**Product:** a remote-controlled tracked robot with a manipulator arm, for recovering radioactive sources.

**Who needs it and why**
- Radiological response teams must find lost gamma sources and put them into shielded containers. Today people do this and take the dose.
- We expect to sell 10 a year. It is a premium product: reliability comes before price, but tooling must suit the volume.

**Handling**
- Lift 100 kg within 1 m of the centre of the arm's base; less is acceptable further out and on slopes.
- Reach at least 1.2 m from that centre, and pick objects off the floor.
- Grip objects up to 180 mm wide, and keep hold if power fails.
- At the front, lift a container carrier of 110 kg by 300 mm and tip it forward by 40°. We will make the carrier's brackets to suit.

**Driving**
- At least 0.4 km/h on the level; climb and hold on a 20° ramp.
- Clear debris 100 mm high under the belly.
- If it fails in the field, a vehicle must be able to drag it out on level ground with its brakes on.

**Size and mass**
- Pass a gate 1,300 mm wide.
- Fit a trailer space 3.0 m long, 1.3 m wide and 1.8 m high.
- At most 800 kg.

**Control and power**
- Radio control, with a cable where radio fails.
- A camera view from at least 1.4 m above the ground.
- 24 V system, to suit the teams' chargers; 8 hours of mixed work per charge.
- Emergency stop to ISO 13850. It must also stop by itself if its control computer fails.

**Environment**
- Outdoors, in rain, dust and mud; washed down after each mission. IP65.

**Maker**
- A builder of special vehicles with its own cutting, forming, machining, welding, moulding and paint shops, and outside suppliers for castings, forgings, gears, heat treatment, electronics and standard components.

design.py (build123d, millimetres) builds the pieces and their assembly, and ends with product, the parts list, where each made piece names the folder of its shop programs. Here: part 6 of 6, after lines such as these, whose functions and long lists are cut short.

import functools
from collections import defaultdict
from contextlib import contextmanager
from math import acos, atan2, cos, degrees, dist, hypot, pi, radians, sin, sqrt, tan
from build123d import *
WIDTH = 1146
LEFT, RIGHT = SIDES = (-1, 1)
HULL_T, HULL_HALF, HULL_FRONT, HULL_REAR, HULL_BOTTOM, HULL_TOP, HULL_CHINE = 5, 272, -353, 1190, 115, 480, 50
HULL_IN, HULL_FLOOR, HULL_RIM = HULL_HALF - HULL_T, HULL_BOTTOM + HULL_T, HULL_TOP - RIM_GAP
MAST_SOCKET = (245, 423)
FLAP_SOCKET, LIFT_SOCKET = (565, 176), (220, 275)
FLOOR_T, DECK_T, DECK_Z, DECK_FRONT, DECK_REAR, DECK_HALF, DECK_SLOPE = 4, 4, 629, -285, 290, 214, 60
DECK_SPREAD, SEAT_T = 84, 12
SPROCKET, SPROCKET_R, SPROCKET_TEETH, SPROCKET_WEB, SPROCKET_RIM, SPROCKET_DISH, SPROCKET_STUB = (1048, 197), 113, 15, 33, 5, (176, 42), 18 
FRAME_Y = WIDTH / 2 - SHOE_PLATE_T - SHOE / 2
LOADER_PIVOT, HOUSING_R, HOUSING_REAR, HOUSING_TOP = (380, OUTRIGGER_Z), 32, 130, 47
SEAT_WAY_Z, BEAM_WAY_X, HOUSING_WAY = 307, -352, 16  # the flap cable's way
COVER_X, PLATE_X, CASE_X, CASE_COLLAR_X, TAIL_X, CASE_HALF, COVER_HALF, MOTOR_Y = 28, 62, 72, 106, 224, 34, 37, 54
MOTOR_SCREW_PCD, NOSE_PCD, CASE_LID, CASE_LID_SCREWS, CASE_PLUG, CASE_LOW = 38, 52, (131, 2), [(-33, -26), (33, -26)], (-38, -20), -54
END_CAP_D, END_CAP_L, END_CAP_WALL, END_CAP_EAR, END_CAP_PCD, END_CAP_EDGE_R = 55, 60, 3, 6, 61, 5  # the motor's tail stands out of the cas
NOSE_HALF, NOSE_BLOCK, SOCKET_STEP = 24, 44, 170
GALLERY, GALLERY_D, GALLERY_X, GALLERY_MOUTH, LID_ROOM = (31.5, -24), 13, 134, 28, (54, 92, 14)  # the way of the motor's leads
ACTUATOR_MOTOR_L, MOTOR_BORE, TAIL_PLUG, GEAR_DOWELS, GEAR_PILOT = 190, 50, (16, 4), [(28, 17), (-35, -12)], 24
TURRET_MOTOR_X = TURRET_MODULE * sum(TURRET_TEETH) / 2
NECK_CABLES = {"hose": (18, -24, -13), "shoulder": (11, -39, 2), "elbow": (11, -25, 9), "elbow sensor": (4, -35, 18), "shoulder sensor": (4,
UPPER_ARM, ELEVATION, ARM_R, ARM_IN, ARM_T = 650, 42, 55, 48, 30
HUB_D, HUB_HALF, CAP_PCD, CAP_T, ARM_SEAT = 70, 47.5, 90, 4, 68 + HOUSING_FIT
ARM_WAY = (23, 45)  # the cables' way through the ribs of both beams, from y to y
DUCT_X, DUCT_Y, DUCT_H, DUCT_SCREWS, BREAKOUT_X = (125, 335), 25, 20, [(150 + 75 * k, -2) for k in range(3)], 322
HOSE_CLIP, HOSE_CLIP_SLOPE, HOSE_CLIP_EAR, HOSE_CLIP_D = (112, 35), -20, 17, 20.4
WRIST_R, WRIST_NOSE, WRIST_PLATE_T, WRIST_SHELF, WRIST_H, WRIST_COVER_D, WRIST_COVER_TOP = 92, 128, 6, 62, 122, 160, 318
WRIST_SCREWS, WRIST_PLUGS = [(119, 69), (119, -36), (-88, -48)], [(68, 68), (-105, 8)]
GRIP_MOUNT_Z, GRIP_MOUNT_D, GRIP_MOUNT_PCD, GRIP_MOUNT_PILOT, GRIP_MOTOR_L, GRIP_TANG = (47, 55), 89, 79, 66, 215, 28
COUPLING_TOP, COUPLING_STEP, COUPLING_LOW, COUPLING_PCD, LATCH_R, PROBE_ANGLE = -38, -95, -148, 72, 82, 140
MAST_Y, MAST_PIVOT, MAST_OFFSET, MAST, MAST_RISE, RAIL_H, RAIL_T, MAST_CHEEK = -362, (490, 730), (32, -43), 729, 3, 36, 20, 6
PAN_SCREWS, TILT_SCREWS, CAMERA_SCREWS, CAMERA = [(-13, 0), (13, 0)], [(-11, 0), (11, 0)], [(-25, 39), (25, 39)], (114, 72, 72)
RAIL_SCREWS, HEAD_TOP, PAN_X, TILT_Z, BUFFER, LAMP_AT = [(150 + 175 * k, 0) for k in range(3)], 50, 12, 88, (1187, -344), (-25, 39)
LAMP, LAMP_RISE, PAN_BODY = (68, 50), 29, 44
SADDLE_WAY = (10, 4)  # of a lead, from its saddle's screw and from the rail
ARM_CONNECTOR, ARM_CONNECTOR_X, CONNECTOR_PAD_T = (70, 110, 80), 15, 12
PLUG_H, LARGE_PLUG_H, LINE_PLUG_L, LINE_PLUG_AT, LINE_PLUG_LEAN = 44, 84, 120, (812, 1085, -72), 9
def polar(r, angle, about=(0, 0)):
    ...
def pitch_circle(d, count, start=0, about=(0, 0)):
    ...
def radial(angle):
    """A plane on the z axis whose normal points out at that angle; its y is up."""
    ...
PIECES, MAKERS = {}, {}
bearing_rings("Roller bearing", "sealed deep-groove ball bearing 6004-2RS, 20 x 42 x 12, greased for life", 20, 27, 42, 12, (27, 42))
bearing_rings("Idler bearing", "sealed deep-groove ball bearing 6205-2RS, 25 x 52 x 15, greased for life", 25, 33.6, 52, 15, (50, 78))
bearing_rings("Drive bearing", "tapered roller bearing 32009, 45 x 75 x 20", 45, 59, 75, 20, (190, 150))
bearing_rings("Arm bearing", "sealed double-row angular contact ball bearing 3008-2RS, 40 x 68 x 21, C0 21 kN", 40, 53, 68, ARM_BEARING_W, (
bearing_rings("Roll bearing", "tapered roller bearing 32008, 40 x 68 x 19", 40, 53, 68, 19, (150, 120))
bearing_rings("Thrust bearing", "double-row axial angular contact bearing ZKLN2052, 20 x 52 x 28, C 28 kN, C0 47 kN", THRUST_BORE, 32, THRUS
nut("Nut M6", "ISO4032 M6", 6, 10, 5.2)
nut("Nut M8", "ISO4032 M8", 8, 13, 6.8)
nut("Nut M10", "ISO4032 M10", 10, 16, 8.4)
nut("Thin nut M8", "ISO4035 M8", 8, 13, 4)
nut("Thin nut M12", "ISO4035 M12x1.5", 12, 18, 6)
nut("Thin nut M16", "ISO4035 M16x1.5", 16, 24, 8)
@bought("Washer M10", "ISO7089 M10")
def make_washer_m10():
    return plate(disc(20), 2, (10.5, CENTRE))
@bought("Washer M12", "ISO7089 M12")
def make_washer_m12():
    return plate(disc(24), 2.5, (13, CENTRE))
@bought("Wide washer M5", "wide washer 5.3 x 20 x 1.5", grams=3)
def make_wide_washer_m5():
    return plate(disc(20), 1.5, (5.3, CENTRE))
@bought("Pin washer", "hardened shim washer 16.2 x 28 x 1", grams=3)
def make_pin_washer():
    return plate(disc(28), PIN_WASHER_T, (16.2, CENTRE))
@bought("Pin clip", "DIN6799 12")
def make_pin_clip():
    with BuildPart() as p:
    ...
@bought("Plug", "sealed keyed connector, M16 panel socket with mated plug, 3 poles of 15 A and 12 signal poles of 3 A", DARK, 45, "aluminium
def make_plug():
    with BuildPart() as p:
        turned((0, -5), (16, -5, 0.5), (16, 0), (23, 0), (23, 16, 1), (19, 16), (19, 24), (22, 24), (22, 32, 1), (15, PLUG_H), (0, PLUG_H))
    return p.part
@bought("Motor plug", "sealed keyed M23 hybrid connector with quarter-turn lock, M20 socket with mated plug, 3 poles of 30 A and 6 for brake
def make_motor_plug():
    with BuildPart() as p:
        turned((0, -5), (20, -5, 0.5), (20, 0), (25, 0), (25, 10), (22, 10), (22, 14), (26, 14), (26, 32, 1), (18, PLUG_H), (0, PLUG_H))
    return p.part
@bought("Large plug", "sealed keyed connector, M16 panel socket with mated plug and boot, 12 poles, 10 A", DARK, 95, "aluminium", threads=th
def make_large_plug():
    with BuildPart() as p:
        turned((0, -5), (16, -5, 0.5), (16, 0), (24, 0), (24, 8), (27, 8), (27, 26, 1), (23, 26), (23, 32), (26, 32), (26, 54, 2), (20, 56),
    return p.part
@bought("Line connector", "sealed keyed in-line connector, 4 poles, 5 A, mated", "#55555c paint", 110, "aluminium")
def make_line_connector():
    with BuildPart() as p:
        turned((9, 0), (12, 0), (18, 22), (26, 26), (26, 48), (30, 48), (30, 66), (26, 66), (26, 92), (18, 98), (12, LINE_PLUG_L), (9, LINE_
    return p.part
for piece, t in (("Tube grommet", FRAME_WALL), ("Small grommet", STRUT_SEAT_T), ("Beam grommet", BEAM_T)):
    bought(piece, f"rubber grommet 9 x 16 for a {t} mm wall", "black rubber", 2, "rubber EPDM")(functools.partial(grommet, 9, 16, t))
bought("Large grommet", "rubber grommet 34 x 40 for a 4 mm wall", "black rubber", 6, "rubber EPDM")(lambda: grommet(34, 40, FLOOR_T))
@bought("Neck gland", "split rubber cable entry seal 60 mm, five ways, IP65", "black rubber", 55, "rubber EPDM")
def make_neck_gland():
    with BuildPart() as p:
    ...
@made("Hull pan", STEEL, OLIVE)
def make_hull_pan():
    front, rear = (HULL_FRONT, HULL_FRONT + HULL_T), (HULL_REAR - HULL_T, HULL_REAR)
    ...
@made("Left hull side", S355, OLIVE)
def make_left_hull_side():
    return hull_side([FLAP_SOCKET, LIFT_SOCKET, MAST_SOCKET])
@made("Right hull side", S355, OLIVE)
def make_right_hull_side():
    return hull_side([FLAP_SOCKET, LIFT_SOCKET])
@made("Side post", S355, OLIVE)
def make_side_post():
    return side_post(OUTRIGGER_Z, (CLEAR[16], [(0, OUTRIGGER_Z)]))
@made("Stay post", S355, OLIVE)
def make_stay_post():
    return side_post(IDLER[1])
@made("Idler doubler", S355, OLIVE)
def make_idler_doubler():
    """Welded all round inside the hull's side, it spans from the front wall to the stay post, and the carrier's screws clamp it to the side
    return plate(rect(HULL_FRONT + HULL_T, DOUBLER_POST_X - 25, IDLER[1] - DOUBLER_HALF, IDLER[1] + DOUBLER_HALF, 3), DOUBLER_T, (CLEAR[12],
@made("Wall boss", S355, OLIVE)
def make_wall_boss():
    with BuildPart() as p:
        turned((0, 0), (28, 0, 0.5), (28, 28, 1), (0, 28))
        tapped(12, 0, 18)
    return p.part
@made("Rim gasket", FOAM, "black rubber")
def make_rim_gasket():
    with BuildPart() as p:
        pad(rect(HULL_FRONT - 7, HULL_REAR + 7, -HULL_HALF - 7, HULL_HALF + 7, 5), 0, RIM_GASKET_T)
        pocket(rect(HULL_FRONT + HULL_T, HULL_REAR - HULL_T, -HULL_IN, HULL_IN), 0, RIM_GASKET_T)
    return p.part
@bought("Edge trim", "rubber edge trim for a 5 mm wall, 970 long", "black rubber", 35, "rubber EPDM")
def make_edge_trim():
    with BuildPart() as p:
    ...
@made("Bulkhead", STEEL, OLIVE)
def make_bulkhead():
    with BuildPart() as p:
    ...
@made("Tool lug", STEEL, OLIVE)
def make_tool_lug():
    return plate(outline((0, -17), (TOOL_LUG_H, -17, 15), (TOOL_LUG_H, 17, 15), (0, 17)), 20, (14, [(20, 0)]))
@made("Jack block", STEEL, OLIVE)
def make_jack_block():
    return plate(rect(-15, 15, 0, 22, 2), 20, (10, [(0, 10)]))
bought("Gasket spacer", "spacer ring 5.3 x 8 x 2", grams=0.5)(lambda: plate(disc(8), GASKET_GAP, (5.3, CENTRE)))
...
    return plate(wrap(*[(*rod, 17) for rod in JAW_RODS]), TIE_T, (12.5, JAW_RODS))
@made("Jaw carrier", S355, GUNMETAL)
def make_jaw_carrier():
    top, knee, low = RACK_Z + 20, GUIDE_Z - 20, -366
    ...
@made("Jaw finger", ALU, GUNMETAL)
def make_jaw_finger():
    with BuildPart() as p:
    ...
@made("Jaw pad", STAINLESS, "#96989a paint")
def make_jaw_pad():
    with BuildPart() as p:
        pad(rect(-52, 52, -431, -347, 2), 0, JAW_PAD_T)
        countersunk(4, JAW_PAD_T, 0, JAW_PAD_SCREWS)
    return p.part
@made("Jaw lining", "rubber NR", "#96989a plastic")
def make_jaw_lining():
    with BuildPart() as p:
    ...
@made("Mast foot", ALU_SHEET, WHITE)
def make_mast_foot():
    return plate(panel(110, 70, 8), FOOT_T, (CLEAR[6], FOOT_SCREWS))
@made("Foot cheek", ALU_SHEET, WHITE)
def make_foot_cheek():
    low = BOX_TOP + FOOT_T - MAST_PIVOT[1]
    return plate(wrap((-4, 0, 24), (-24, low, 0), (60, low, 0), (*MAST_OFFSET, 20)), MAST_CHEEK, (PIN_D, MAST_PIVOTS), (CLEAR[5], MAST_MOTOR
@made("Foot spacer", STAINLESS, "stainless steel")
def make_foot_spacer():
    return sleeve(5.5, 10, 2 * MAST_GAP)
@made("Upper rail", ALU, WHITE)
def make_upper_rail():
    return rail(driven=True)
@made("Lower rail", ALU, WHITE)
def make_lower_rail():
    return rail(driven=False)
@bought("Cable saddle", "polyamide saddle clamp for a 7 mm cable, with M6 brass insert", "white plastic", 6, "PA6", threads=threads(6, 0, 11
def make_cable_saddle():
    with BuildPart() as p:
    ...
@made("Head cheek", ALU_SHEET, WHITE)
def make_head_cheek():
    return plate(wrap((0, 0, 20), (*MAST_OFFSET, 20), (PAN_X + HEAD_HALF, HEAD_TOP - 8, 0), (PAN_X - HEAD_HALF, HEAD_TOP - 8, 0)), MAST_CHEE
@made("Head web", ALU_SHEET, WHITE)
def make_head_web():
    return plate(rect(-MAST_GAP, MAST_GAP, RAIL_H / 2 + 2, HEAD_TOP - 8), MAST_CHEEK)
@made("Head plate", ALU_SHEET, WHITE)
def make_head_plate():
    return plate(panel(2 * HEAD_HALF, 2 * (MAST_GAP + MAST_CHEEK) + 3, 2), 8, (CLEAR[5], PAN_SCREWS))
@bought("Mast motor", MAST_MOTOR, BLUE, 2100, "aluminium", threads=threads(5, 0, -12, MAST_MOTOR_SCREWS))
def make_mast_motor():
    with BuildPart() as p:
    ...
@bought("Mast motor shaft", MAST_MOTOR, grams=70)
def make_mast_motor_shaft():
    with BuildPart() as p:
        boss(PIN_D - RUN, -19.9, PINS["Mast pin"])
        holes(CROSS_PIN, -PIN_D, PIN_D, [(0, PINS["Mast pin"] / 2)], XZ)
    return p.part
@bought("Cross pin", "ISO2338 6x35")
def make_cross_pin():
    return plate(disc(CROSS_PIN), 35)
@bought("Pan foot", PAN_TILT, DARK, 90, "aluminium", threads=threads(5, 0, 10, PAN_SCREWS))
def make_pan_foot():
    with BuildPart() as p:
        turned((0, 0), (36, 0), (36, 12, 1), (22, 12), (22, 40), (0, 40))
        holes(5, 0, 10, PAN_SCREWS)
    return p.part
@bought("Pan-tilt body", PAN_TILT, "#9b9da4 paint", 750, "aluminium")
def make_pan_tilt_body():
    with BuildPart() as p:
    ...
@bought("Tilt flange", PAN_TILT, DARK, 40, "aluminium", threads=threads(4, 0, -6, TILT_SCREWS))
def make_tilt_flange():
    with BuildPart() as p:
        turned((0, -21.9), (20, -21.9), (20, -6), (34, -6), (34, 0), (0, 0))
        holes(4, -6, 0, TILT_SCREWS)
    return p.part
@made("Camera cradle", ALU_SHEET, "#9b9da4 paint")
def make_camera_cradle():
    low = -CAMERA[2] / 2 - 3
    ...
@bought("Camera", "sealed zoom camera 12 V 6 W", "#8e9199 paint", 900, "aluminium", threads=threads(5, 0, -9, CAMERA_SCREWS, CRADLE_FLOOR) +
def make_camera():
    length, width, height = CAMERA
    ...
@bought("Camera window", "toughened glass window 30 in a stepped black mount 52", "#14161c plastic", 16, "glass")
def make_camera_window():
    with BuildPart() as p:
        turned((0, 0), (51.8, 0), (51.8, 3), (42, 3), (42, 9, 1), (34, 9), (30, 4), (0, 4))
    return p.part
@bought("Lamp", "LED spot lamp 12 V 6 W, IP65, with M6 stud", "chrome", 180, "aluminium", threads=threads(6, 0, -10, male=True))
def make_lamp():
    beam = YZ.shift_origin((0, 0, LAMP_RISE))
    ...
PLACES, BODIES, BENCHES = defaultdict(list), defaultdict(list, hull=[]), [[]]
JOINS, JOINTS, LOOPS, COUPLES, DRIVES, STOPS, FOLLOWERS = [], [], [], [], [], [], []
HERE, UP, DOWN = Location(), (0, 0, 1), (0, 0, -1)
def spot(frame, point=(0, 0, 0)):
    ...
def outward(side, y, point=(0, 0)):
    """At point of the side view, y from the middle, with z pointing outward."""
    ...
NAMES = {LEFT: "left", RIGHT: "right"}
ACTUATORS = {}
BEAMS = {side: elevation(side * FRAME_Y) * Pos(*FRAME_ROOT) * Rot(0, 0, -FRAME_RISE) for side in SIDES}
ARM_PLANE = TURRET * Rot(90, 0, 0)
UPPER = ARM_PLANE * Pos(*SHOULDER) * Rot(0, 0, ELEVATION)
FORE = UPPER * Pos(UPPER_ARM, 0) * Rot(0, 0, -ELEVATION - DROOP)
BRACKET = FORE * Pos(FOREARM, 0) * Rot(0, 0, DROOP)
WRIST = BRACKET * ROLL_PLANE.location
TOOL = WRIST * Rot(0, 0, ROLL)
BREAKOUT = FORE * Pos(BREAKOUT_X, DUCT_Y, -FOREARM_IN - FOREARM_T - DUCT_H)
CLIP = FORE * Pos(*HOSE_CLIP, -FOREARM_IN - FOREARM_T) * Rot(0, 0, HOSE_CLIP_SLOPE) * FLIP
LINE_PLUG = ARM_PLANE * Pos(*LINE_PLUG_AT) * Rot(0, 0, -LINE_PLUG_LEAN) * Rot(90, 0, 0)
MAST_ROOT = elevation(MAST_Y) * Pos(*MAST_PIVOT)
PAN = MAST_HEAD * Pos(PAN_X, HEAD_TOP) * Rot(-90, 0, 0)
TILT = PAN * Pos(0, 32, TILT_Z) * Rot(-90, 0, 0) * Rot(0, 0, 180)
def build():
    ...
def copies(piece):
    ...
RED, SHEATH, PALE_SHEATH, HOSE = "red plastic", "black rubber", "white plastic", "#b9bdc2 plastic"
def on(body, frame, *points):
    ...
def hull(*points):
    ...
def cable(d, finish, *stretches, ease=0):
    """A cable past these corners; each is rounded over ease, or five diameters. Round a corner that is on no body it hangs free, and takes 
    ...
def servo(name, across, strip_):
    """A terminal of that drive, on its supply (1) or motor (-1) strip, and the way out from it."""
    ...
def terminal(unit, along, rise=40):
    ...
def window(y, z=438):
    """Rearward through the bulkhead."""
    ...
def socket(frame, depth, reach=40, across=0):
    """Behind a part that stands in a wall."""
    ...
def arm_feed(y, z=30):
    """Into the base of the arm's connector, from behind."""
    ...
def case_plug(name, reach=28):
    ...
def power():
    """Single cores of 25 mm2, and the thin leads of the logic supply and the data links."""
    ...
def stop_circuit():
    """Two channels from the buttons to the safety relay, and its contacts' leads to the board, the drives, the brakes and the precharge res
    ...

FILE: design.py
def chassis_leads():
    for side in SIDES:
        flap, y = f"{NAMES[side]} flap", side * FRAME_Y
        can = (SPROCKET[0] - 250, side * (HULL_HALF - 84))
        yield cable(11, SHEATH, servo("tracks", -25 * side, -1), window(side * 140, 412), hull((*can, 412), (*can, SPROCKET[1] + 49)))
        flap_socket, lift_socket, lift = outward(side, HULL_HALF, FLAP_SOCKET), outward(side, HULL_HALF, LIFT_SOCKET), f"{NAMES[side]} lift"
        yield cable(7, SHEATH, servo("flaps", -25 * side, -1), window(side * 200, 408), hull((FLAP_SOCKET[0] - 20, side * 228, 400)), socket(flap_socket, 5)[::-1])
        yield cable(6.5, SHEATH, on("hull", flap_socket, (0, 0, PLUG_H), (0, 0, 140)), on(None, flap_socket, (0, 0, FRAME_Y - HULL_HALF)), on(None, BEAMS[side], (HOUSING_REAR + 68, HOUSING_WAY, 0)),
                    on("loader", BEAMS[side], (HOUSING_REAR - 24, HOUSING_WAY, 0), (20, HOUSING_WAY, 0), (BEAM_WAY_X, -10, 0), (BEAM_WAY_X, 54, 0)),
                    on("loader", HERE, (-108, y, SEAT_WAY_Z), (-160, y, SEAT_WAY_Z)), on(f"{flap} actuator", ACTUATORS[flap], (88, -60, 25), (175, -56, 38), (252, -38, 40)), case_plug(flap, 38)[::-1], ease=26)
        yield cable(7, SHEATH, servo("loader", -25 * side, -1), hull((-110, side * 215, 250), (120, side * 190, LIFT_SOCKET[1])), socket(lift_socket, 5, 70)[::-1])
        yield cable(6.5, SHEATH, on("hull", lift_socket, (0, 0, PLUG_H)), on(None, lift_socket, (0, 0, PLUG_H + 30)), on(None, ACTUATORS[lift], (325, 40, side * 21)),
                    on(f"{lift} actuator", ACTUATORS[lift], (325, CASE_PLUG[0], side * 21)), case_plug(lift, 34)[::-1])
    tail, apex = CASE_X + ACTUATOR_MOTOR_L + TAIL_PLUG[1], TAIL_X + END_CAP_L - END_CAP_WALL - 2.2
    for name, frame in ACTUATORS.items():  # three phases of 2.5 mm2, and the lead of brake and encoder
        for d, (a, b), fan in zip((3.5, 3.5, 3.5, 4), pitch_circle(6, 4, 45), (-4.5, -13.5, 4.5, 13.5)):
            near, far, turn, z = CASE_PLUG[0] - a, GALLERY[0] + a, GALLERY_X - 16 - a, GALLERY[1] - 0.6 + b
            beside = polar(25.4, LEADS_ANGLE + fan, (MOTOR_Y, 0))
            yield cable(d, SHEATH, on(f"{name} actuator", frame, (SOCKET_STEP - 5, near, z), (turn, near, z), (turn, far, z), (TAIL_X - 26, far, z), (TAIL_X - 8, *beside), (apex, *beside), (apex, MOTOR_Y + a, b), (tail, MOTOR_Y + a, b)), ease=14)
    yield cable(8, SHEATH, servo("turret", 30, -1), hull((TURRET_MOTOR_X, 0, 280), (TURRET_MOTOR_X, 0, DECK_Z - DECK_T - SEAT_T - 260)))


def mast_leads():
    plug = outward(LEFT, HULL_HALF, MAST_SOCKET)
    beside = lambda body, pivot, *runs: on(body, MAST_ROOT * Pos(*pivot) * Rot(0, 0, MAST_RISE), *[(x, -SADDLE_WAY[0], -RAIL_T / 2 - SADDLE_WAY[1]) for x in runs])
    along = lambda body, pivot: beside(None, pivot, 80) + beside(body, pivot, 200, 640)
    yield cable(6, SHEATH, servo("tool", 45, -1), hull((170, -200, 300)), on("hull", plug, (-4, 0, -55), (-4, 0, -5)))
    yield cable(5, HOSE, on("hull", plug, (4, 0, -5), (4, 0, -65)), window(-207, 423)[1:], hull((700, 40, 570)), terminal("Video transmitter", -28, 43)[::-1])
    for y, z, lane, start in ((4, 436, -162, terminal("Safety relay", -21, 44) + hull((780, 0, 596))), (-4, 423, -163, terminal("Branch fuses", -18, 48))):
        yield cable(4, RED, start, hull((700, lane, 560)), window(lane, z)[1:], on("hull", plug, (0, y, -95), (0, y, -5)))
    yield cable(4, HOSE, terminal("Control computer", 30, 44), hull((700, -60, 560)), window(-140, 432)[1:], on("hull", plug, (0, 0, -110), (0, 0, -5)))
    yield cable(8, PALE_SHEATH, on("hull", plug, (0, 0, PLUG_H), (0, 0, 85)), hull((240, -335, 560), (228, -225, 656), (206, -95, 636), (286, -95, 636), (300, -315, 634)), on("hull", MAST_ROOT, (-70, -50, -47), (-26, -50, -47)), ease=70)
    yield cable(7, SHEATH, on("hull", MAST_ROOT, (20, -14, -24)), on(None, MAST_ROOT, (62, -14, -24)), along("lower rail", MAST_OFFSET), on("head", PAN, (10, 34, -88), (215, -45, -92), (190, -35, 6), (80, -4, 6), (17.5, -4, 6)), ease=70)
    yield cable(7, SHEATH, on("hull", MAST_ROOT, (*polar(24.5, 39), -50)), on(None, MAST_ROOT, (*polar(62, 39), -50)), along("upper rail", (0, 0)), on("head", PAN, (10, 40, -66), (218, -38, -92), (193, -28, 6), (80, 4, 6), (17.5, 4, 6)), ease=70)
    yield cable(6, SHEATH, on("pan", PAN, (PAN_BODY / 2, 0, 110), (110, -35, 110)), on("tilt", TILT, (-205, 45, -40), (-135, 10, 39), (-CAMERA[0] / 2, 10, 39)), ease=60)
    yield cable(4, PALE_SHEATH, on("tilt", TILT, (-CAMERA[0] / 2, 24, 39), (-100, 24, 39), (-100, CAMERA[2] / 2 + LAMP_RISE, 39), (LAMP_AT[0] - 33, CAMERA[2] / 2 + LAMP_RISE, 39)))


def through_turret(name):
    """From the arm's connector up the turret's bore, through its way in the neck's gland and into the hood."""
    _, x, z = NECK_CABLES[name]
    return on("hull", ARM_PLANE, (x + 10, HULL_FLOOR + CONNECTOR_PAD_T + ARM_CONNECTOR[2], z), (x + 10, 600, z)) + on("turret", ARM_PLANE, (x, 750, z), (x, 880, z)) + on(None, ARM_PLANE, (x, 1005, z))


def arm_leads():
    upper, fore, bracket = (functools.partial(on, body, frame) for body, frame in (("upper arm", UPPER), ("forearm", FORE), ("bracket", BRACKET)))
    outlet = lambda y, z, reach=40: on("forearm", BREAKOUT, (18, y, z), (18 + reach, y, z))
    sensor = ARM_IN + ARM_T + CAP_T + 30
    for name, across, y in (("turret", -30, 20), ("arm", 30, 2), ("wrist", 0, -18), ("tool", -30, -38)):
        yield cable(11, SHEATH, servo(name, across, -1), arm_feed(y))
    _, x, z = NECK_CABLES["shoulder"]
    slack = on("turret", ARM_PLANE, (x, 905, z), (-112, 995, z)) + on(None, ARM_PLANE, (x, 1090, z))  # a loop in the hood, which the lowered arm draws out
    yield cable(11, SHEATH, through_turret("shoulder")[:-2], slack, upper((84, 28, 10)), on(None, UPPER, (96, -35, -21)), on("shoulder actuator", ACTUATORS["shoulder"], (192, -55, 39), (259, -31, 49)), case_plug("shoulder", 51)[::-1])
    yield cable(4, PALE_SHEATH, through_turret("shoulder sensor"), upper((85, 70, 22), (70, 90, sensor), (10, 90, sensor), (10, 50, sensor)))
    # The elbow's two leads lie in the right beam and the hose in the left, behind the channel's cheeks, where no actuator reaches them
    in_beam = lambda z, last: upper((140, sum(ARM_WAY) / 2, z), (last, sum(ARM_WAY) / 2, z))
    yield cable(11, SHEATH, through_turret("elbow"), upper((75, 45, 14)), in_beam(56, 440), upper((488, 37, 38), (513, 135, 23)), case_plug("elbow")[:1])
    yield cable(4, PALE_SHEATH, through_turret("elbow sensor"), upper((70, 40, 22)), in_beam(67, 550), upper((550, 5, 30), (540, 0, -38), (510, -75, -42), (490, -125, -70), (440, -30, -105), (500, 85, -115), (UPPER_ARM - 20, 95, -sensor), (UPPER_ARM - 20, 50, -sensor)), ease=60)
    yield cable(18, HOSE, through_turret("hose"), upper((70, 38, -12)), in_beam(-59, 440), upper((498, 36, -29), (550, 77, -47)), on(None, UPPER, (680, 100, -56)), fore((6, 102, -55)),
                on("forearm", CLIP, (-29, 0, HOSE_CLIP_D / 2), (29, 0, HOSE_CLIP_D / 2)), fore((BREAKOUT_X - 18, DUCT_Y, -56)))
    yield cable(11, SHEATH, outlet(9, 8, 50), fore((394, 104, -64), (322, 108, -56)), case_plug("wrist", 45)[::-1])
    ways = [((5, 45, -64), (112, 20, -70), (165, 150, -100), (218, 252, -114)), ((0, 32, -72), (95, 22, -62), (108, 170, -56), (96, 250, -36))]
    top = GRIP_MOUNT_Z[1] + GRIP_MOTOR_L  # the grip motor's lead leaves on the roll axis, and twists in its free loop
    ends = on("bracket", WRIST, (*polar(25, 12, ROLL_MOTOR_AT), 90)), on("bracket", WRIST, (-58, -14, 90), (-50, -35, 150), (-50, -35, top + 36)) + on("tool", WRIST, (0, 0, top + 36), (0, 0, top))
    for (x, y), way_, lane, end in zip(WRIST_PLUGS, ways, (1, -5), ends):
        yield cable(6, PALE_SHEATH, outlet(lane, 5, 70), bracket(*way_), on("bracket", WRIST, (x, y, WRIST_H + LARGE_PLUG_H + 36), (x, y, WRIST_H + LARGE_PLUG_H)), ease=70)
        yield cable(6, SHEATH, on("bracket", WRIST, (x, y, WRIST_H - 5), (x, y, 90)), end)
    yield cable(9, SHEATH, outlet(-9, 12, 36), on("line connector", LINE_PLUG, (0, 0, -28), (0, 0, LINE_PLUG_L + 110)), on("forearm", ARM_PLANE, (880, 730, -70), (995, 790, -65)), on("tool", TOOL * radial(PROBE_ANGLE).location, (0, -175, 94), (0, -126, 94)), ease=100)


def harness():
    return [*power(), *stop_circuit(), *chassis_leads(), *mast_leads(), *arm_leads()]


if __name__ == "__main__":
    build()
    assembly = Compound(children=[
        *copies("Roller bearing inner ring"),  # Roller bearing inner ring
        *copies("Roller bearing outer ring"),  # Roller bearing outer ring
        *copies("Idler bearing inner ring"),  # Idler bearing inner ring
        *copies("Idler bearing outer ring"),  # Idler bearing outer ring
        *copies("Drive bearing inner ring"),  # Drive bearing inner ring
        *copies("Drive bearing outer ring"),  # Drive bearing outer ring
        *copies("Arm bearing inner ring"),  # Arm bearing inner ring
        *copies("Arm bearing outer ring"),  # Arm bearing outer ring
        *copies("Roll bearing inner ring"),  # Roll bearing inner ring
        *copies("Roll bearing outer ring"),  # Roll bearing outer ring
        *copies("Thrust bearing inner ring"),  # Thrust bearing inner ring
        *copies("Thrust bearing outer ring"),  # Thrust bearing outer ring
        *copies("Nut M6"),  # Nut M6
        *copies("Nut M8"),  # Nut M8
        *copies("Nut M10"),  # Nut M10
        *copies("Thin nut M8"),  # Thin nut M8
        *copies("Thin nut M12"),  # Thin nut M12
        *copies("Thin nut M16"),  # Thin nut M16
        *copies("Washer M10"),  # Washer M10
        *copies("Washer M12"),  # Washer M12
        *copies("Wide washer M5"),  # Wide washer M5
        *copies("Pin washer"),  # Pin washer
        *copies("Pin clip"),  # Pin clip
        *copies("Plug"),  # Plug
        *copies("Motor plug"),  # Motor plug
        *copies("Large plug"),  # Large plug
        *copies("Line connector"),  # Line connector
        *copies("Tube grommet"),  # Tube grommet
        *copies("Small grommet"),  # Small grommet
        *copies("Beam grommet"),  # Beam grommet
        *copies("Large grommet"),  # Large grommet
        *copies("Neck gland"),  # Neck gland
        *copies("Hull pan"),  # Hull pan
        *copies("Left hull side"),  # Left hull side
        *copies("Right hull side"),  # Right hull side
        *copies("Side post"),  # Side post
        *copies("Stay post"),  # Stay post
        *copies("Idler doubler"),  # Idler doubler
        *copies("Wall boss"),  # Wall boss
        *copies("Rim gasket"),  # Rim gasket
        *copies("Edge trim"),  # Edge trim
        *copies("Bulkhead"),  # Bulkhead
        *copies("Tool lug"),  # Tool lug
        *copies("Jack block"),  # Jack block
        *copies("Gasket spacer"),  # Gasket spacer
        *copies("Front hatch"),  # Front hatch
        *copies("Hatch gasket"),  # Hatch gasket
        *copies("Towing eye"),  # Towing eye
        *copies("Clamp screw"),  # Clamp screw
        *copies("Tommy bar"),  # Tommy bar
        *copies("Deck shell"),  # Deck shell
        *copies("Deck floor"),  # Deck floor
        *copies("Turret seat"),  # Turret seat
        *copies("Drum dowel"),  # Drum dowel
        *copies("Deck skirt"),  # Deck skirt
        *copies("Skirt shim"),  # Skirt shim
        *copies("Access plate"),  # Access plate
        *copies("Access gasket"),  # Access gasket
        *copies("Signal gasket"),  # Signal gasket
        *copies("Seam strip"),  # Seam strip
        *copies("Maker plate"),  # Maker plate
        *copies("Type plate"),  # Type plate
        *copies("Signal plate"),  # Signal plate
        *copies("Signal lamp"),  # Signal lamp
        *copies("Service socket"),  # Service socket
        *copies("Box shell"),  # Box shell
        *copies("Box facet"),  # Box facet
        *copies("Box frame"),  # Box frame
        *copies("Mast pad"),  # Mast pad
        *copies("Box front"),  # Box front
        *copies("Box back"),  # Box back
        *copies("Breather"),  # Breather
        *copies("Battery vent"),  # Battery vent
        *copies("Antenna"),  # Antenna
        *copies("Box floor"),  # Box floor
        *copies("Box gasket"),  # Box gasket
        *copies("Mast buffer"),  # Mast buffer
        *copies("Battery tray"),  # Battery tray
        *copies("Battery"),  # Battery
        *copies("Terminal fuse"),  # Terminal fuse
        *copies("Tether clamp"),  # Tether clamp
        *copies("Battery strap"),  # Battery strap
        *copies("Servo drive"),  # Servo drive
        *copies("Drive pad"),  # Drive pad
        *copies("Connector pad"),  # Connector pad
        *copies("Arm connector"),  # Arm connector
        *copies("Control computer"),  # Control computer
        *copies("Radio modem"),  # Radio modem
        *copies("Video transmitter"),  # Video transmitter
        *copies("Converter"),  # Converter
        *copies("Contactor"),  # Contactor
        *copies("Second contactor"),  # Second contactor
        *copies("Precharge resistor"),  # Precharge resistor
        *copies("Main fuse"),  # Main fuse
        *copies("Safety relay"),  # Safety relay
        *copies("Branch fuses"),  # Branch fuses
        *copies("Brake chopper"),  # Brake chopper
        *copies("Watchdog board"),  # Watchdog board
        *copies("Board spacer"),  # Board spacer
        *copies("Stop button"),  # Stop button
        *copies("Isolator"),  # Isolator
        *copies("Switch nut"),  # Switch nut
        *copies("Track belt"),  # Track belt
        *copies("Cleat"),  # Cleat
        *copies("Cleat nut"),  # Cleat nut
        *copies("Cleat screw"),  # Cleat screw
        *copies("Guide horn"),  # Guide horn
        *copies("Sprocket"),  # Sprocket
        *copies("Sprocket tooth"),  # Sprocket tooth
        *copies("Idler"),  # Idler
        *copies("Idler carrier"),  # Idler carrier
        *copies("Idler axle"),  # Idler axle
        *copies("Idler seal"),  # Idler seal
        *copies("Idler cap"),  # Idler cap
        *copies("End washer"),  # End washer
        *copies("Drive housing"),  # Drive housing
        *copies("Drive shaft"),  # Drive shaft
        *copies("Drive key"),  # Drive key
        *copies("Drive lock nut"),  # Drive lock nut
        *copies("Drive seal"),  # Drive seal
        *copies("Track motor"),  # Track motor
        *copies("Track motor output"),  # Track motor output
        *copies("Track beam"),  # Track beam
        *copies("Pivot tube"),  # Pivot tube
        *copies("Pivot bush"),  # Pivot bush
        *copies("Outrigger"),  # Outrigger
        *copies("Bogie plate"),  # Bogie plate
        *copies("Inner bogie plate"),  # Inner bogie plate
        *copies("Bogie stop"),  # Bogie stop
        *copies("Roller axle"),  # Roller axle
        *copies("Roller spacer"),  # Roller spacer
        *copies("Roller seal"),  # Roller seal
        *copies("Bogie pin"),  # Bogie pin
        *copies("Roller hub"),  # Roller hub
        *copies("Roller tyre"),  # Roller tyre
        *copies("Return roller"),  # Return roller
        *copies("Return pin"),  # Return pin
        *copies("Loader axle"),  # Loader axle
        *copies("Loader bush"),  # Loader bush
        *copies("Axle washer"),  # Axle washer
        *copies("Pivot housing"),  # Pivot housing
        *copies("Housing lid"),  # Housing lid
        *copies("Lift lever"),  # Lift lever
        *copies("Lift lug"),  # Lift lug
        *copies("Frame shoe"),  # Frame shoe
        *copies("Shoe plate"),  # Shoe plate
        *copies("Frame sleeve"),  # Frame sleeve
        *copies("Frame beam"),  # Frame beam
        *copies("Frame boss"),  # Frame boss
        *copies("Frame cheek"),  # Frame cheek
        *copies("Frame post"),  # Frame post
        *copies("Strut seat"),  # Strut seat
        *copies("Strut foot"),  # Strut foot
        *copies("Strut gusset"),  # Strut gusset
        *copies("Frame strut"),  # Frame strut
        *copies("Cross tube"),  # Cross tube
        *copies("Cross bow"),  # Cross bow
        *copies("Cross knee"),  # Cross knee
        *copies("Knee cap"),  # Knee cap
        *copies("Flap"),  # Flap
        *copies("Flap pad"),  # Flap pad
        *copies("Actuator case"),  # Actuator case
        *copies("Actuator lid"),  # Actuator lid
        *copies("Actuator end cap"),  # Actuator end cap
        *copies("Gear plate"),  # Gear plate
        *copies("Gear cover"),  # Gear cover
        *copies("Lift gear cover"),  # Lift gear cover
        *copies("Actuator motor"),  # Actuator motor
        *copies("Actuator motor shaft"),  # Actuator motor shaft
        *copies("Actuator dowel"),  # Actuator dowel
        *copies("Actuator pinion"),  # Actuator pinion
        *copies("Actuator gear"),  # Actuator gear
        *copies("Rear stop sleeve"),  # Rear stop sleeve
        *copies("Front stop sleeve"),  # Front stop sleeve
        *copies("Short push rod"),  # Short push rod
        *copies("Short nose"),  # Short nose
        *copies("Long push rod"),  # Long push rod
        *copies("Long nose"),  # Long nose
        *copies("Short roller screw"),  # Short roller screw
        *copies("Short roller nut"),  # Short roller nut
        *copies("Long roller screw"),  # Long roller screw
        *copies("Long roller nut"),  # Long roller nut
        *copies("Rod guide"),  # Rod guide
        *copies("Rod wiper"),  # Rod wiper
        *copies("Rod eye"),  # Rod eye
        *copies("Eye bush"),  # Eye bush
        *copies("Lug bush"),  # Lug bush
        *copies("Short bush"),  # Short bush
        *copies("Flap bush"),  # Flap bush
        *copies("Rail bush"),  # Rail bush
        *copies("Rocker bush"),  # Rocker bush
        *copies("Link bush"),  # Link bush
        *copies("Crank spacer"),  # Crank spacer
        *copies("Channel spacer"),  # Channel spacer
        *copies("Arm spacer"),  # Arm spacer
        *copies("Rocker spacer"),  # Rocker spacer
        *copies("Clevis pin"),  # Clevis pin
        *copies("Flap pin"),  # Flap pin
        *copies("Link pin"),  # Link pin
        *copies("Wrist pin"),  # Wrist pin
        *copies("Channel pin"),  # Channel pin
        *copies("Arm pin"),  # Arm pin
        *copies("Mast pin"),  # Mast pin
        *copies("Drum flange"),  # Drum flange
        *copies("Drum shell"),  # Drum shell
        *copies("Filler plug"),  # Filler plug
        *copies("Drum cover"),  # Drum cover
        *copies("Drum top"),  # Drum top
        *copies("Slewing outer ring"),  # Slewing outer ring
        *copies("Slewing inner ring"),  # Slewing inner ring
        *copies("Turret seal"),  # Turret seal
        *copies("Turret gear"),  # Turret gear
        *copies("Turret pinion"),  # Turret pinion
        *copies("Turret motor"),  # Turret motor
        *copies("Turret motor shaft"),  # Turret motor shaft
        *copies("Neck hub"),  # Neck hub
        *copies("Neck shell"),  # Neck shell
        *copies("Neck lid"),  # Neck lid
        *copies("Neck lug"),  # Neck lug
        *copies("Post cheek"),  # Post cheek
        *copies("Post gusset"),  # Post gusset
        *copies("Post web"),  # Post web
        *copies("Joint hub"),  # Joint hub
        *copies("Joint shaft"),  # Joint shaft
        *copies("Shaft keeper"),  # Shaft keeper
        *copies("Joint spacer"),  # Joint spacer
        *copies("Magnet holder"),  # Magnet holder
        *copies("Arm seal"),  # Arm seal
        *copies("Sensor magnet"),  # Sensor magnet
        *copies("Joint cap"),  # Joint cap
        *copies("Sensor cap"),  # Sensor cap
        *copies("Angle sensor"),  # Angle sensor
        *copies("Hood band"),  # Hood band
        *copies("Hood side"),  # Hood side
        *copies("Right arm beam"),  # Right arm beam
        *copies("Left arm beam"),  # Left arm beam
        *copies("Channel cheek"),  # Channel cheek
        *copies("Arm dowel"),  # Arm dowel
        *copies("Channel web"),  # Channel web
        *copies("Forearm side"),  # Forearm side
        *copies("Forearm top"),  # Forearm top
        *copies("Forearm bottom"),  # Forearm bottom
        *copies("Elbow fin"),  # Elbow fin
        *copies("Cable duct"),  # Cable duct
        *copies("Hose clip"),  # Hose clip
        *copies("Breakout"),  # Breakout
        *copies("Wrist rocker"),  # Wrist rocker
        *copies("Wrist link"),  # Wrist link
        *copies("Wrist bracket"),  # Wrist bracket
        *copies("Wrist floor"),  # Wrist floor
        *copies("Wrist case"),  # Wrist case
        *copies("Port cover"),  # Port cover
        *copies("Side cover"),  # Side cover
        *copies("Nose plate"),  # Nose plate
        *copies("Wrist panel"),  # Wrist panel
        *copies("Wrist lid"),  # Wrist lid
        *copies("Wrist cover"),  # Wrist cover
        *copies("Wrist cover top"),  # Wrist cover top
        *copies("Roll motor"),  # Roll motor
        *copies("Roll motor shaft"),  # Roll motor shaft
        *copies("Grip motor"),  # Grip motor
        *copies("Grip motor output"),  # Grip motor output
        *copies("Wrist dowel"),  # Wrist dowel
        *copies("Roll key"),  # Roll key
        *copies("Grip seal"),  # Grip seal
        *copies("Pinion bearing"),  # Pinion bearing
        *copies("Roll pinion"),  # Roll pinion
        *copies("Roll gear"),  # Roll gear
        *copies("Grip mount"),  # Grip mount
        *copies("Roll spindle"),  # Roll spindle
        *copies("Grip shaft"),  # Grip shaft
        *copies("Roll seal"),  # Roll seal
        *copies("Tool coupling"),  # Tool coupling
        *copies("Coupling cover"),  # Coupling cover
        *copies("Tool dowel"),  # Tool dowel
        *copies("Latch block"),  # Latch block
        *copies("Latch lever"),  # Latch lever
        *copies("Latch plunger"),  # Latch plunger
        *copies("Latch ball"),  # Latch ball
        *copies("Dose-rate probe"),  # Dose-rate probe
        *copies("Gripper stem"),  # Gripper stem
        *copies("Gripper body"),  # Gripper body
        *copies("Grip pinion"),  # Grip pinion
        *copies("Jaw rack"),  # Jaw rack
        *copies("Jaw guide"),  # Jaw guide
        *copies("Rod cap"),  # Rod cap
        *copies("Jaw stop"),  # Jaw stop
        *copies("Rod tie"),  # Rod tie
        *copies("Jaw carrier"),  # Jaw carrier
        *copies("Jaw finger"),  # Jaw finger
        *copies("Jaw pad"),  # Jaw pad
        *copies("Jaw lining"),  # Jaw lining
        *copies("Mast foot"),  # Mast foot
        *copies("Foot cheek"),  # Foot cheek
        *copies("Foot spacer"),  # Foot spacer
        *copies("Upper rail"),  # Upper rail
        *copies("Lower rail"),  # Lower rail
        *copies("Cable saddle"),  # Cable saddle
        *copies("Head cheek"),  # Head cheek
        *copies("Head web"),  # Head web
        *copies("Head plate"),  # Head plate
        *copies("Mast motor"),  # Mast motor
        *copies("Mast motor shaft"),  # Mast motor shaft
        *copies("Cross pin"),  # Cross pin
        *copies("Pan foot"),  # Pan foot
        *copies("Pan-tilt body"),  # Pan-tilt body
        *copies("Tilt flange"),  # Tilt flange
        *copies("Camera cradle"),  # Camera cradle
        *copies("Camera"),  # Camera
        *copies("Camera window"),  # Camera window
        *copies("Lamp"),  # Lamp
        *copies("Cap screw M5x30"),  # Cap screw M5x30
        *copies("Cap screw M10x30"),  # Cap screw M10x30
        *copies("Hex bolt M10x45"),  # Hex bolt M10x45
        *copies("Cap screw M12x45"),  # Cap screw M12x45
        *copies("Hex bolt M10x20"),  # Hex bolt M10x20
        *copies("Set screw M10x80"),  # Set screw M10x80
        *copies("Button screw M10x16"),  # Button screw M10x16
        *copies("Button screw M8x20"),  # Button screw M8x20
        *copies("Cap screw M16x40"),  # Cap screw M16x40
        *copies("Cap screw M5x12"),  # Cap screw M5x12
        *copies("Hex bolt M12x25"),  # Hex bolt M12x25
        *copies("Countersunk screw M4x16"),  # Countersunk screw M4x16
        *copies("Button screw M5x10"),  # Button screw M5x10
        *copies("Cap screw M6x50"),  # Cap screw M6x50
        *copies("Cap screw M5x60"),  # Cap screw M5x60
        *copies("Cap screw M3x12"),  # Cap screw M3x12
        *copies("Countersunk screw M4x10"),  # Countersunk screw M4x10
        *copies("Cap screw M4x8"),  # Cap screw M4x8
        *copies("Cap screw M4x10"),  # Cap screw M4x10
        *copies("Hex bolt M8x10"),  # Hex bolt M8x10
        *copies("Cap screw M8x12"),  # Cap screw M8x12
        *copies("Cap screw M6x16"),  # Cap screw M6x16
        *copies("Cap screw M8x20"),  # Cap screw M8x20
        *copies("Button screw M4x10"),  # Button screw M4x10
        *copies("Button screw M10x20"),  # Button screw M10x20
        *copies("Cap screw M3x6"),  # Cap screw M3x6
        *copies("Hex bolt M5x12"),  # Hex bolt M5x12
        *copies("Hex bolt M5x10"),  # Hex bolt M5x10
        *copies("Hex bolt M10x80"),  # Hex bolt M10x80
        *copies("Button screw M5x16"),  # Button screw M5x16
        *copies("Set screw M8x10"),  # Set screw M8x10
        *copies("Countersunk screw M8x50"),  # Countersunk screw M8x50
        *copies("Cap screw M8x90"),  # Cap screw M8x90
        *copies("Countersunk screw M8x25"),  # Countersunk screw M8x25
        *copies("Button screw M4x6"),  # Button screw M4x6
        *copies("Countersunk screw M6x40"),  # Countersunk screw M6x40
        *copies("Countersunk screw M10x30"),  # Countersunk screw M10x30
        *copies("Countersunk screw M5x16"),  # Countersunk screw M5x16
        *copies("Cap screw M5x20"),  # Cap screw M5x20
        *copies("Button screw M5x8"),  # Button screw M5x8
        *copies("Countersunk screw M6x20"),  # Countersunk screw M6x20
        *copies("Countersunk screw M6x16"),  # Countersunk screw M6x16
        *copies("Cap screw M5x16"),  # Cap screw M5x16
        *copies("Button screw M3x6"),  # Button screw M3x6
        *copies("Cap screw M4x16"),  # Cap screw M4x16
        *copies("Button screw M3x8"),  # Button screw M3x8
        *copies("Button screw M4x8"),  # Button screw M4x8
        *copies("Cap screw M8x30"),  # Cap screw M8x30
        *copies("Cap screw M6x20"),  # Cap screw M6x20
        *copies("Set screw M10x45"),  # Set screw M10x45
        *copies("Button screw M6x30"),  # Button screw M6x30
        *copies("Cap screw M5x40"),  # Cap screw M5x40
        *copies("Countersunk screw M4x8"),  # Countersunk screw M4x8
        *copies("Cap screw M5x10"),  # Cap screw M5x10
    ])

    product = {
        "name": "MRK-46M tracked radiation-recovery robot",
        "yearly": 10,
        "pieces": {name: entry for name, entry in PIECES.items() if name in PLACES},
        "bodies": dict(BODIES),
        "joins": JOINS,
        "joints": JOINTS,
        "loops": LOOPS,
        "couples": COUPLES,
        "stops": STOPS,
        "followers": FOLLOWERS,
        "drives": DRIVES,
        # 100 kg is the load within 1 m of the turret axis; further out, or on a slope, the computer cuts it by the actuators' currents and its tilt sensor, to keep twice the tipping moment in hand.
        "tools": [{"on": "Gripper body-1", "at": spot(TOOL, (0, 0, -390)), "payload_kg": 100}],

        # 24 V power rail: two 12 V 130 Ah batteries in series, 200 A terminal fuse, isolator, 150 A fuse, two contactors in series, and 25 mm2 cores from drive to drive.
        # The second contactor closes a second later, once the resistor has charged the drives. The chopper burns what the motors feed back when the bus is over 30 V (125 W down a slope of 20 degrees).
        # The service socket charges the batteries through its own 40 A fuse; two hoses lead their gas out through the hull's rear wall.
        # 12 V logic rail: 10 A fuse and 150 W converter, which stays on at a stop. Branch fuses: computer 5 A, modem 2 A, video transmitter 2 A, watchdog board and signal lamps 3 A,
        # camera and lamp 2 A, and the arm's probe and two angle sensors 1 A. Probe and sensors report over CAN. Each radio has a coaxial lead to its antenna.
        # Stop circuit: each stop button, one near the arm and one on the rear box, opens both channels of the safety relay, which trips on a short between them too; the watchdog cuts its supply when the heartbeat fails.
        # Its six contacts open 1: the first contactor's coil and every drive's torque-off input A; 2: the second coil and input B; 3 and 4, in series: the brakes' rail; 5: the pan-tilt unit; 6: the precharge resistor.
        # So torque goes and all brakes close whatever the drives' bus or the software do. Both mirror contacts lie in its feedback loop, and it closes again only on the operator's reset, through the computer.
        # Each drive has two channels of 40 A (60 A peak), each with a brake output and an encoder input, and takes its orders over CAN. All encoders are absolute, so no axis needs homing.
        # One cable to each motor carries its phases, brake and encoder; those of the arm part at the connector behind the front hatch:
        #   tracks: left and right track motor, 25 A each (50 A peak), 4 mm2; flaps: both flap actuators, 12 A (15 A peak), 1.5 mm2; loader: both lift actuators, likewise
        #   turret: turret motor, 10 A, and shoulder actuator, 20 A (25 A peak), 2.5 mm2; arm: elbow actuator, likewise
        #   wrist: wrist actuator, likewise, and roll motor, 4 A, through the grey hose; tool: grip motor, 5 A, through the hose, and mast motor, 2 A
        # The white mast lead also carries the pan-tilt unit, camera and lamp, whose supply goes on along the lower rail and whose video along the upper; the hose also carries the dose-rate probe's four cores.
        "cables": harness(),
        "order": BENCHES[0],
        "show": [{"move": {"left track": 120, "right track": 120, "mast": 50, "loader": -16, "left flap": 35, "right flap": 35}, "seconds": 1.5},
                 {"move": {"turret": -30, "shoulder": -30, "elbow": 20, "wrist": 5, "grip": 50, "pan": 30}, "seconds": 1.5},
                 {"move": {"grip": -20, "roll": 60, "tilt": -15, "left flap": 0, "right flap": 0}, "seconds": 1},
                 {"move": {"turret": 60, "shoulder": 10, "elbow": 40, "wrist": -50, "pan": -40, "loader": 5}, "seconds": 2}],
        "spec": {"grams": 650000, "size": [None, WIDTH, None], "volts": 24, "ip": 65, "run_hours": 8, "loads": [{"on": "Gripper body-1", "newtons": 1000, "way": DOWN}]},
    }
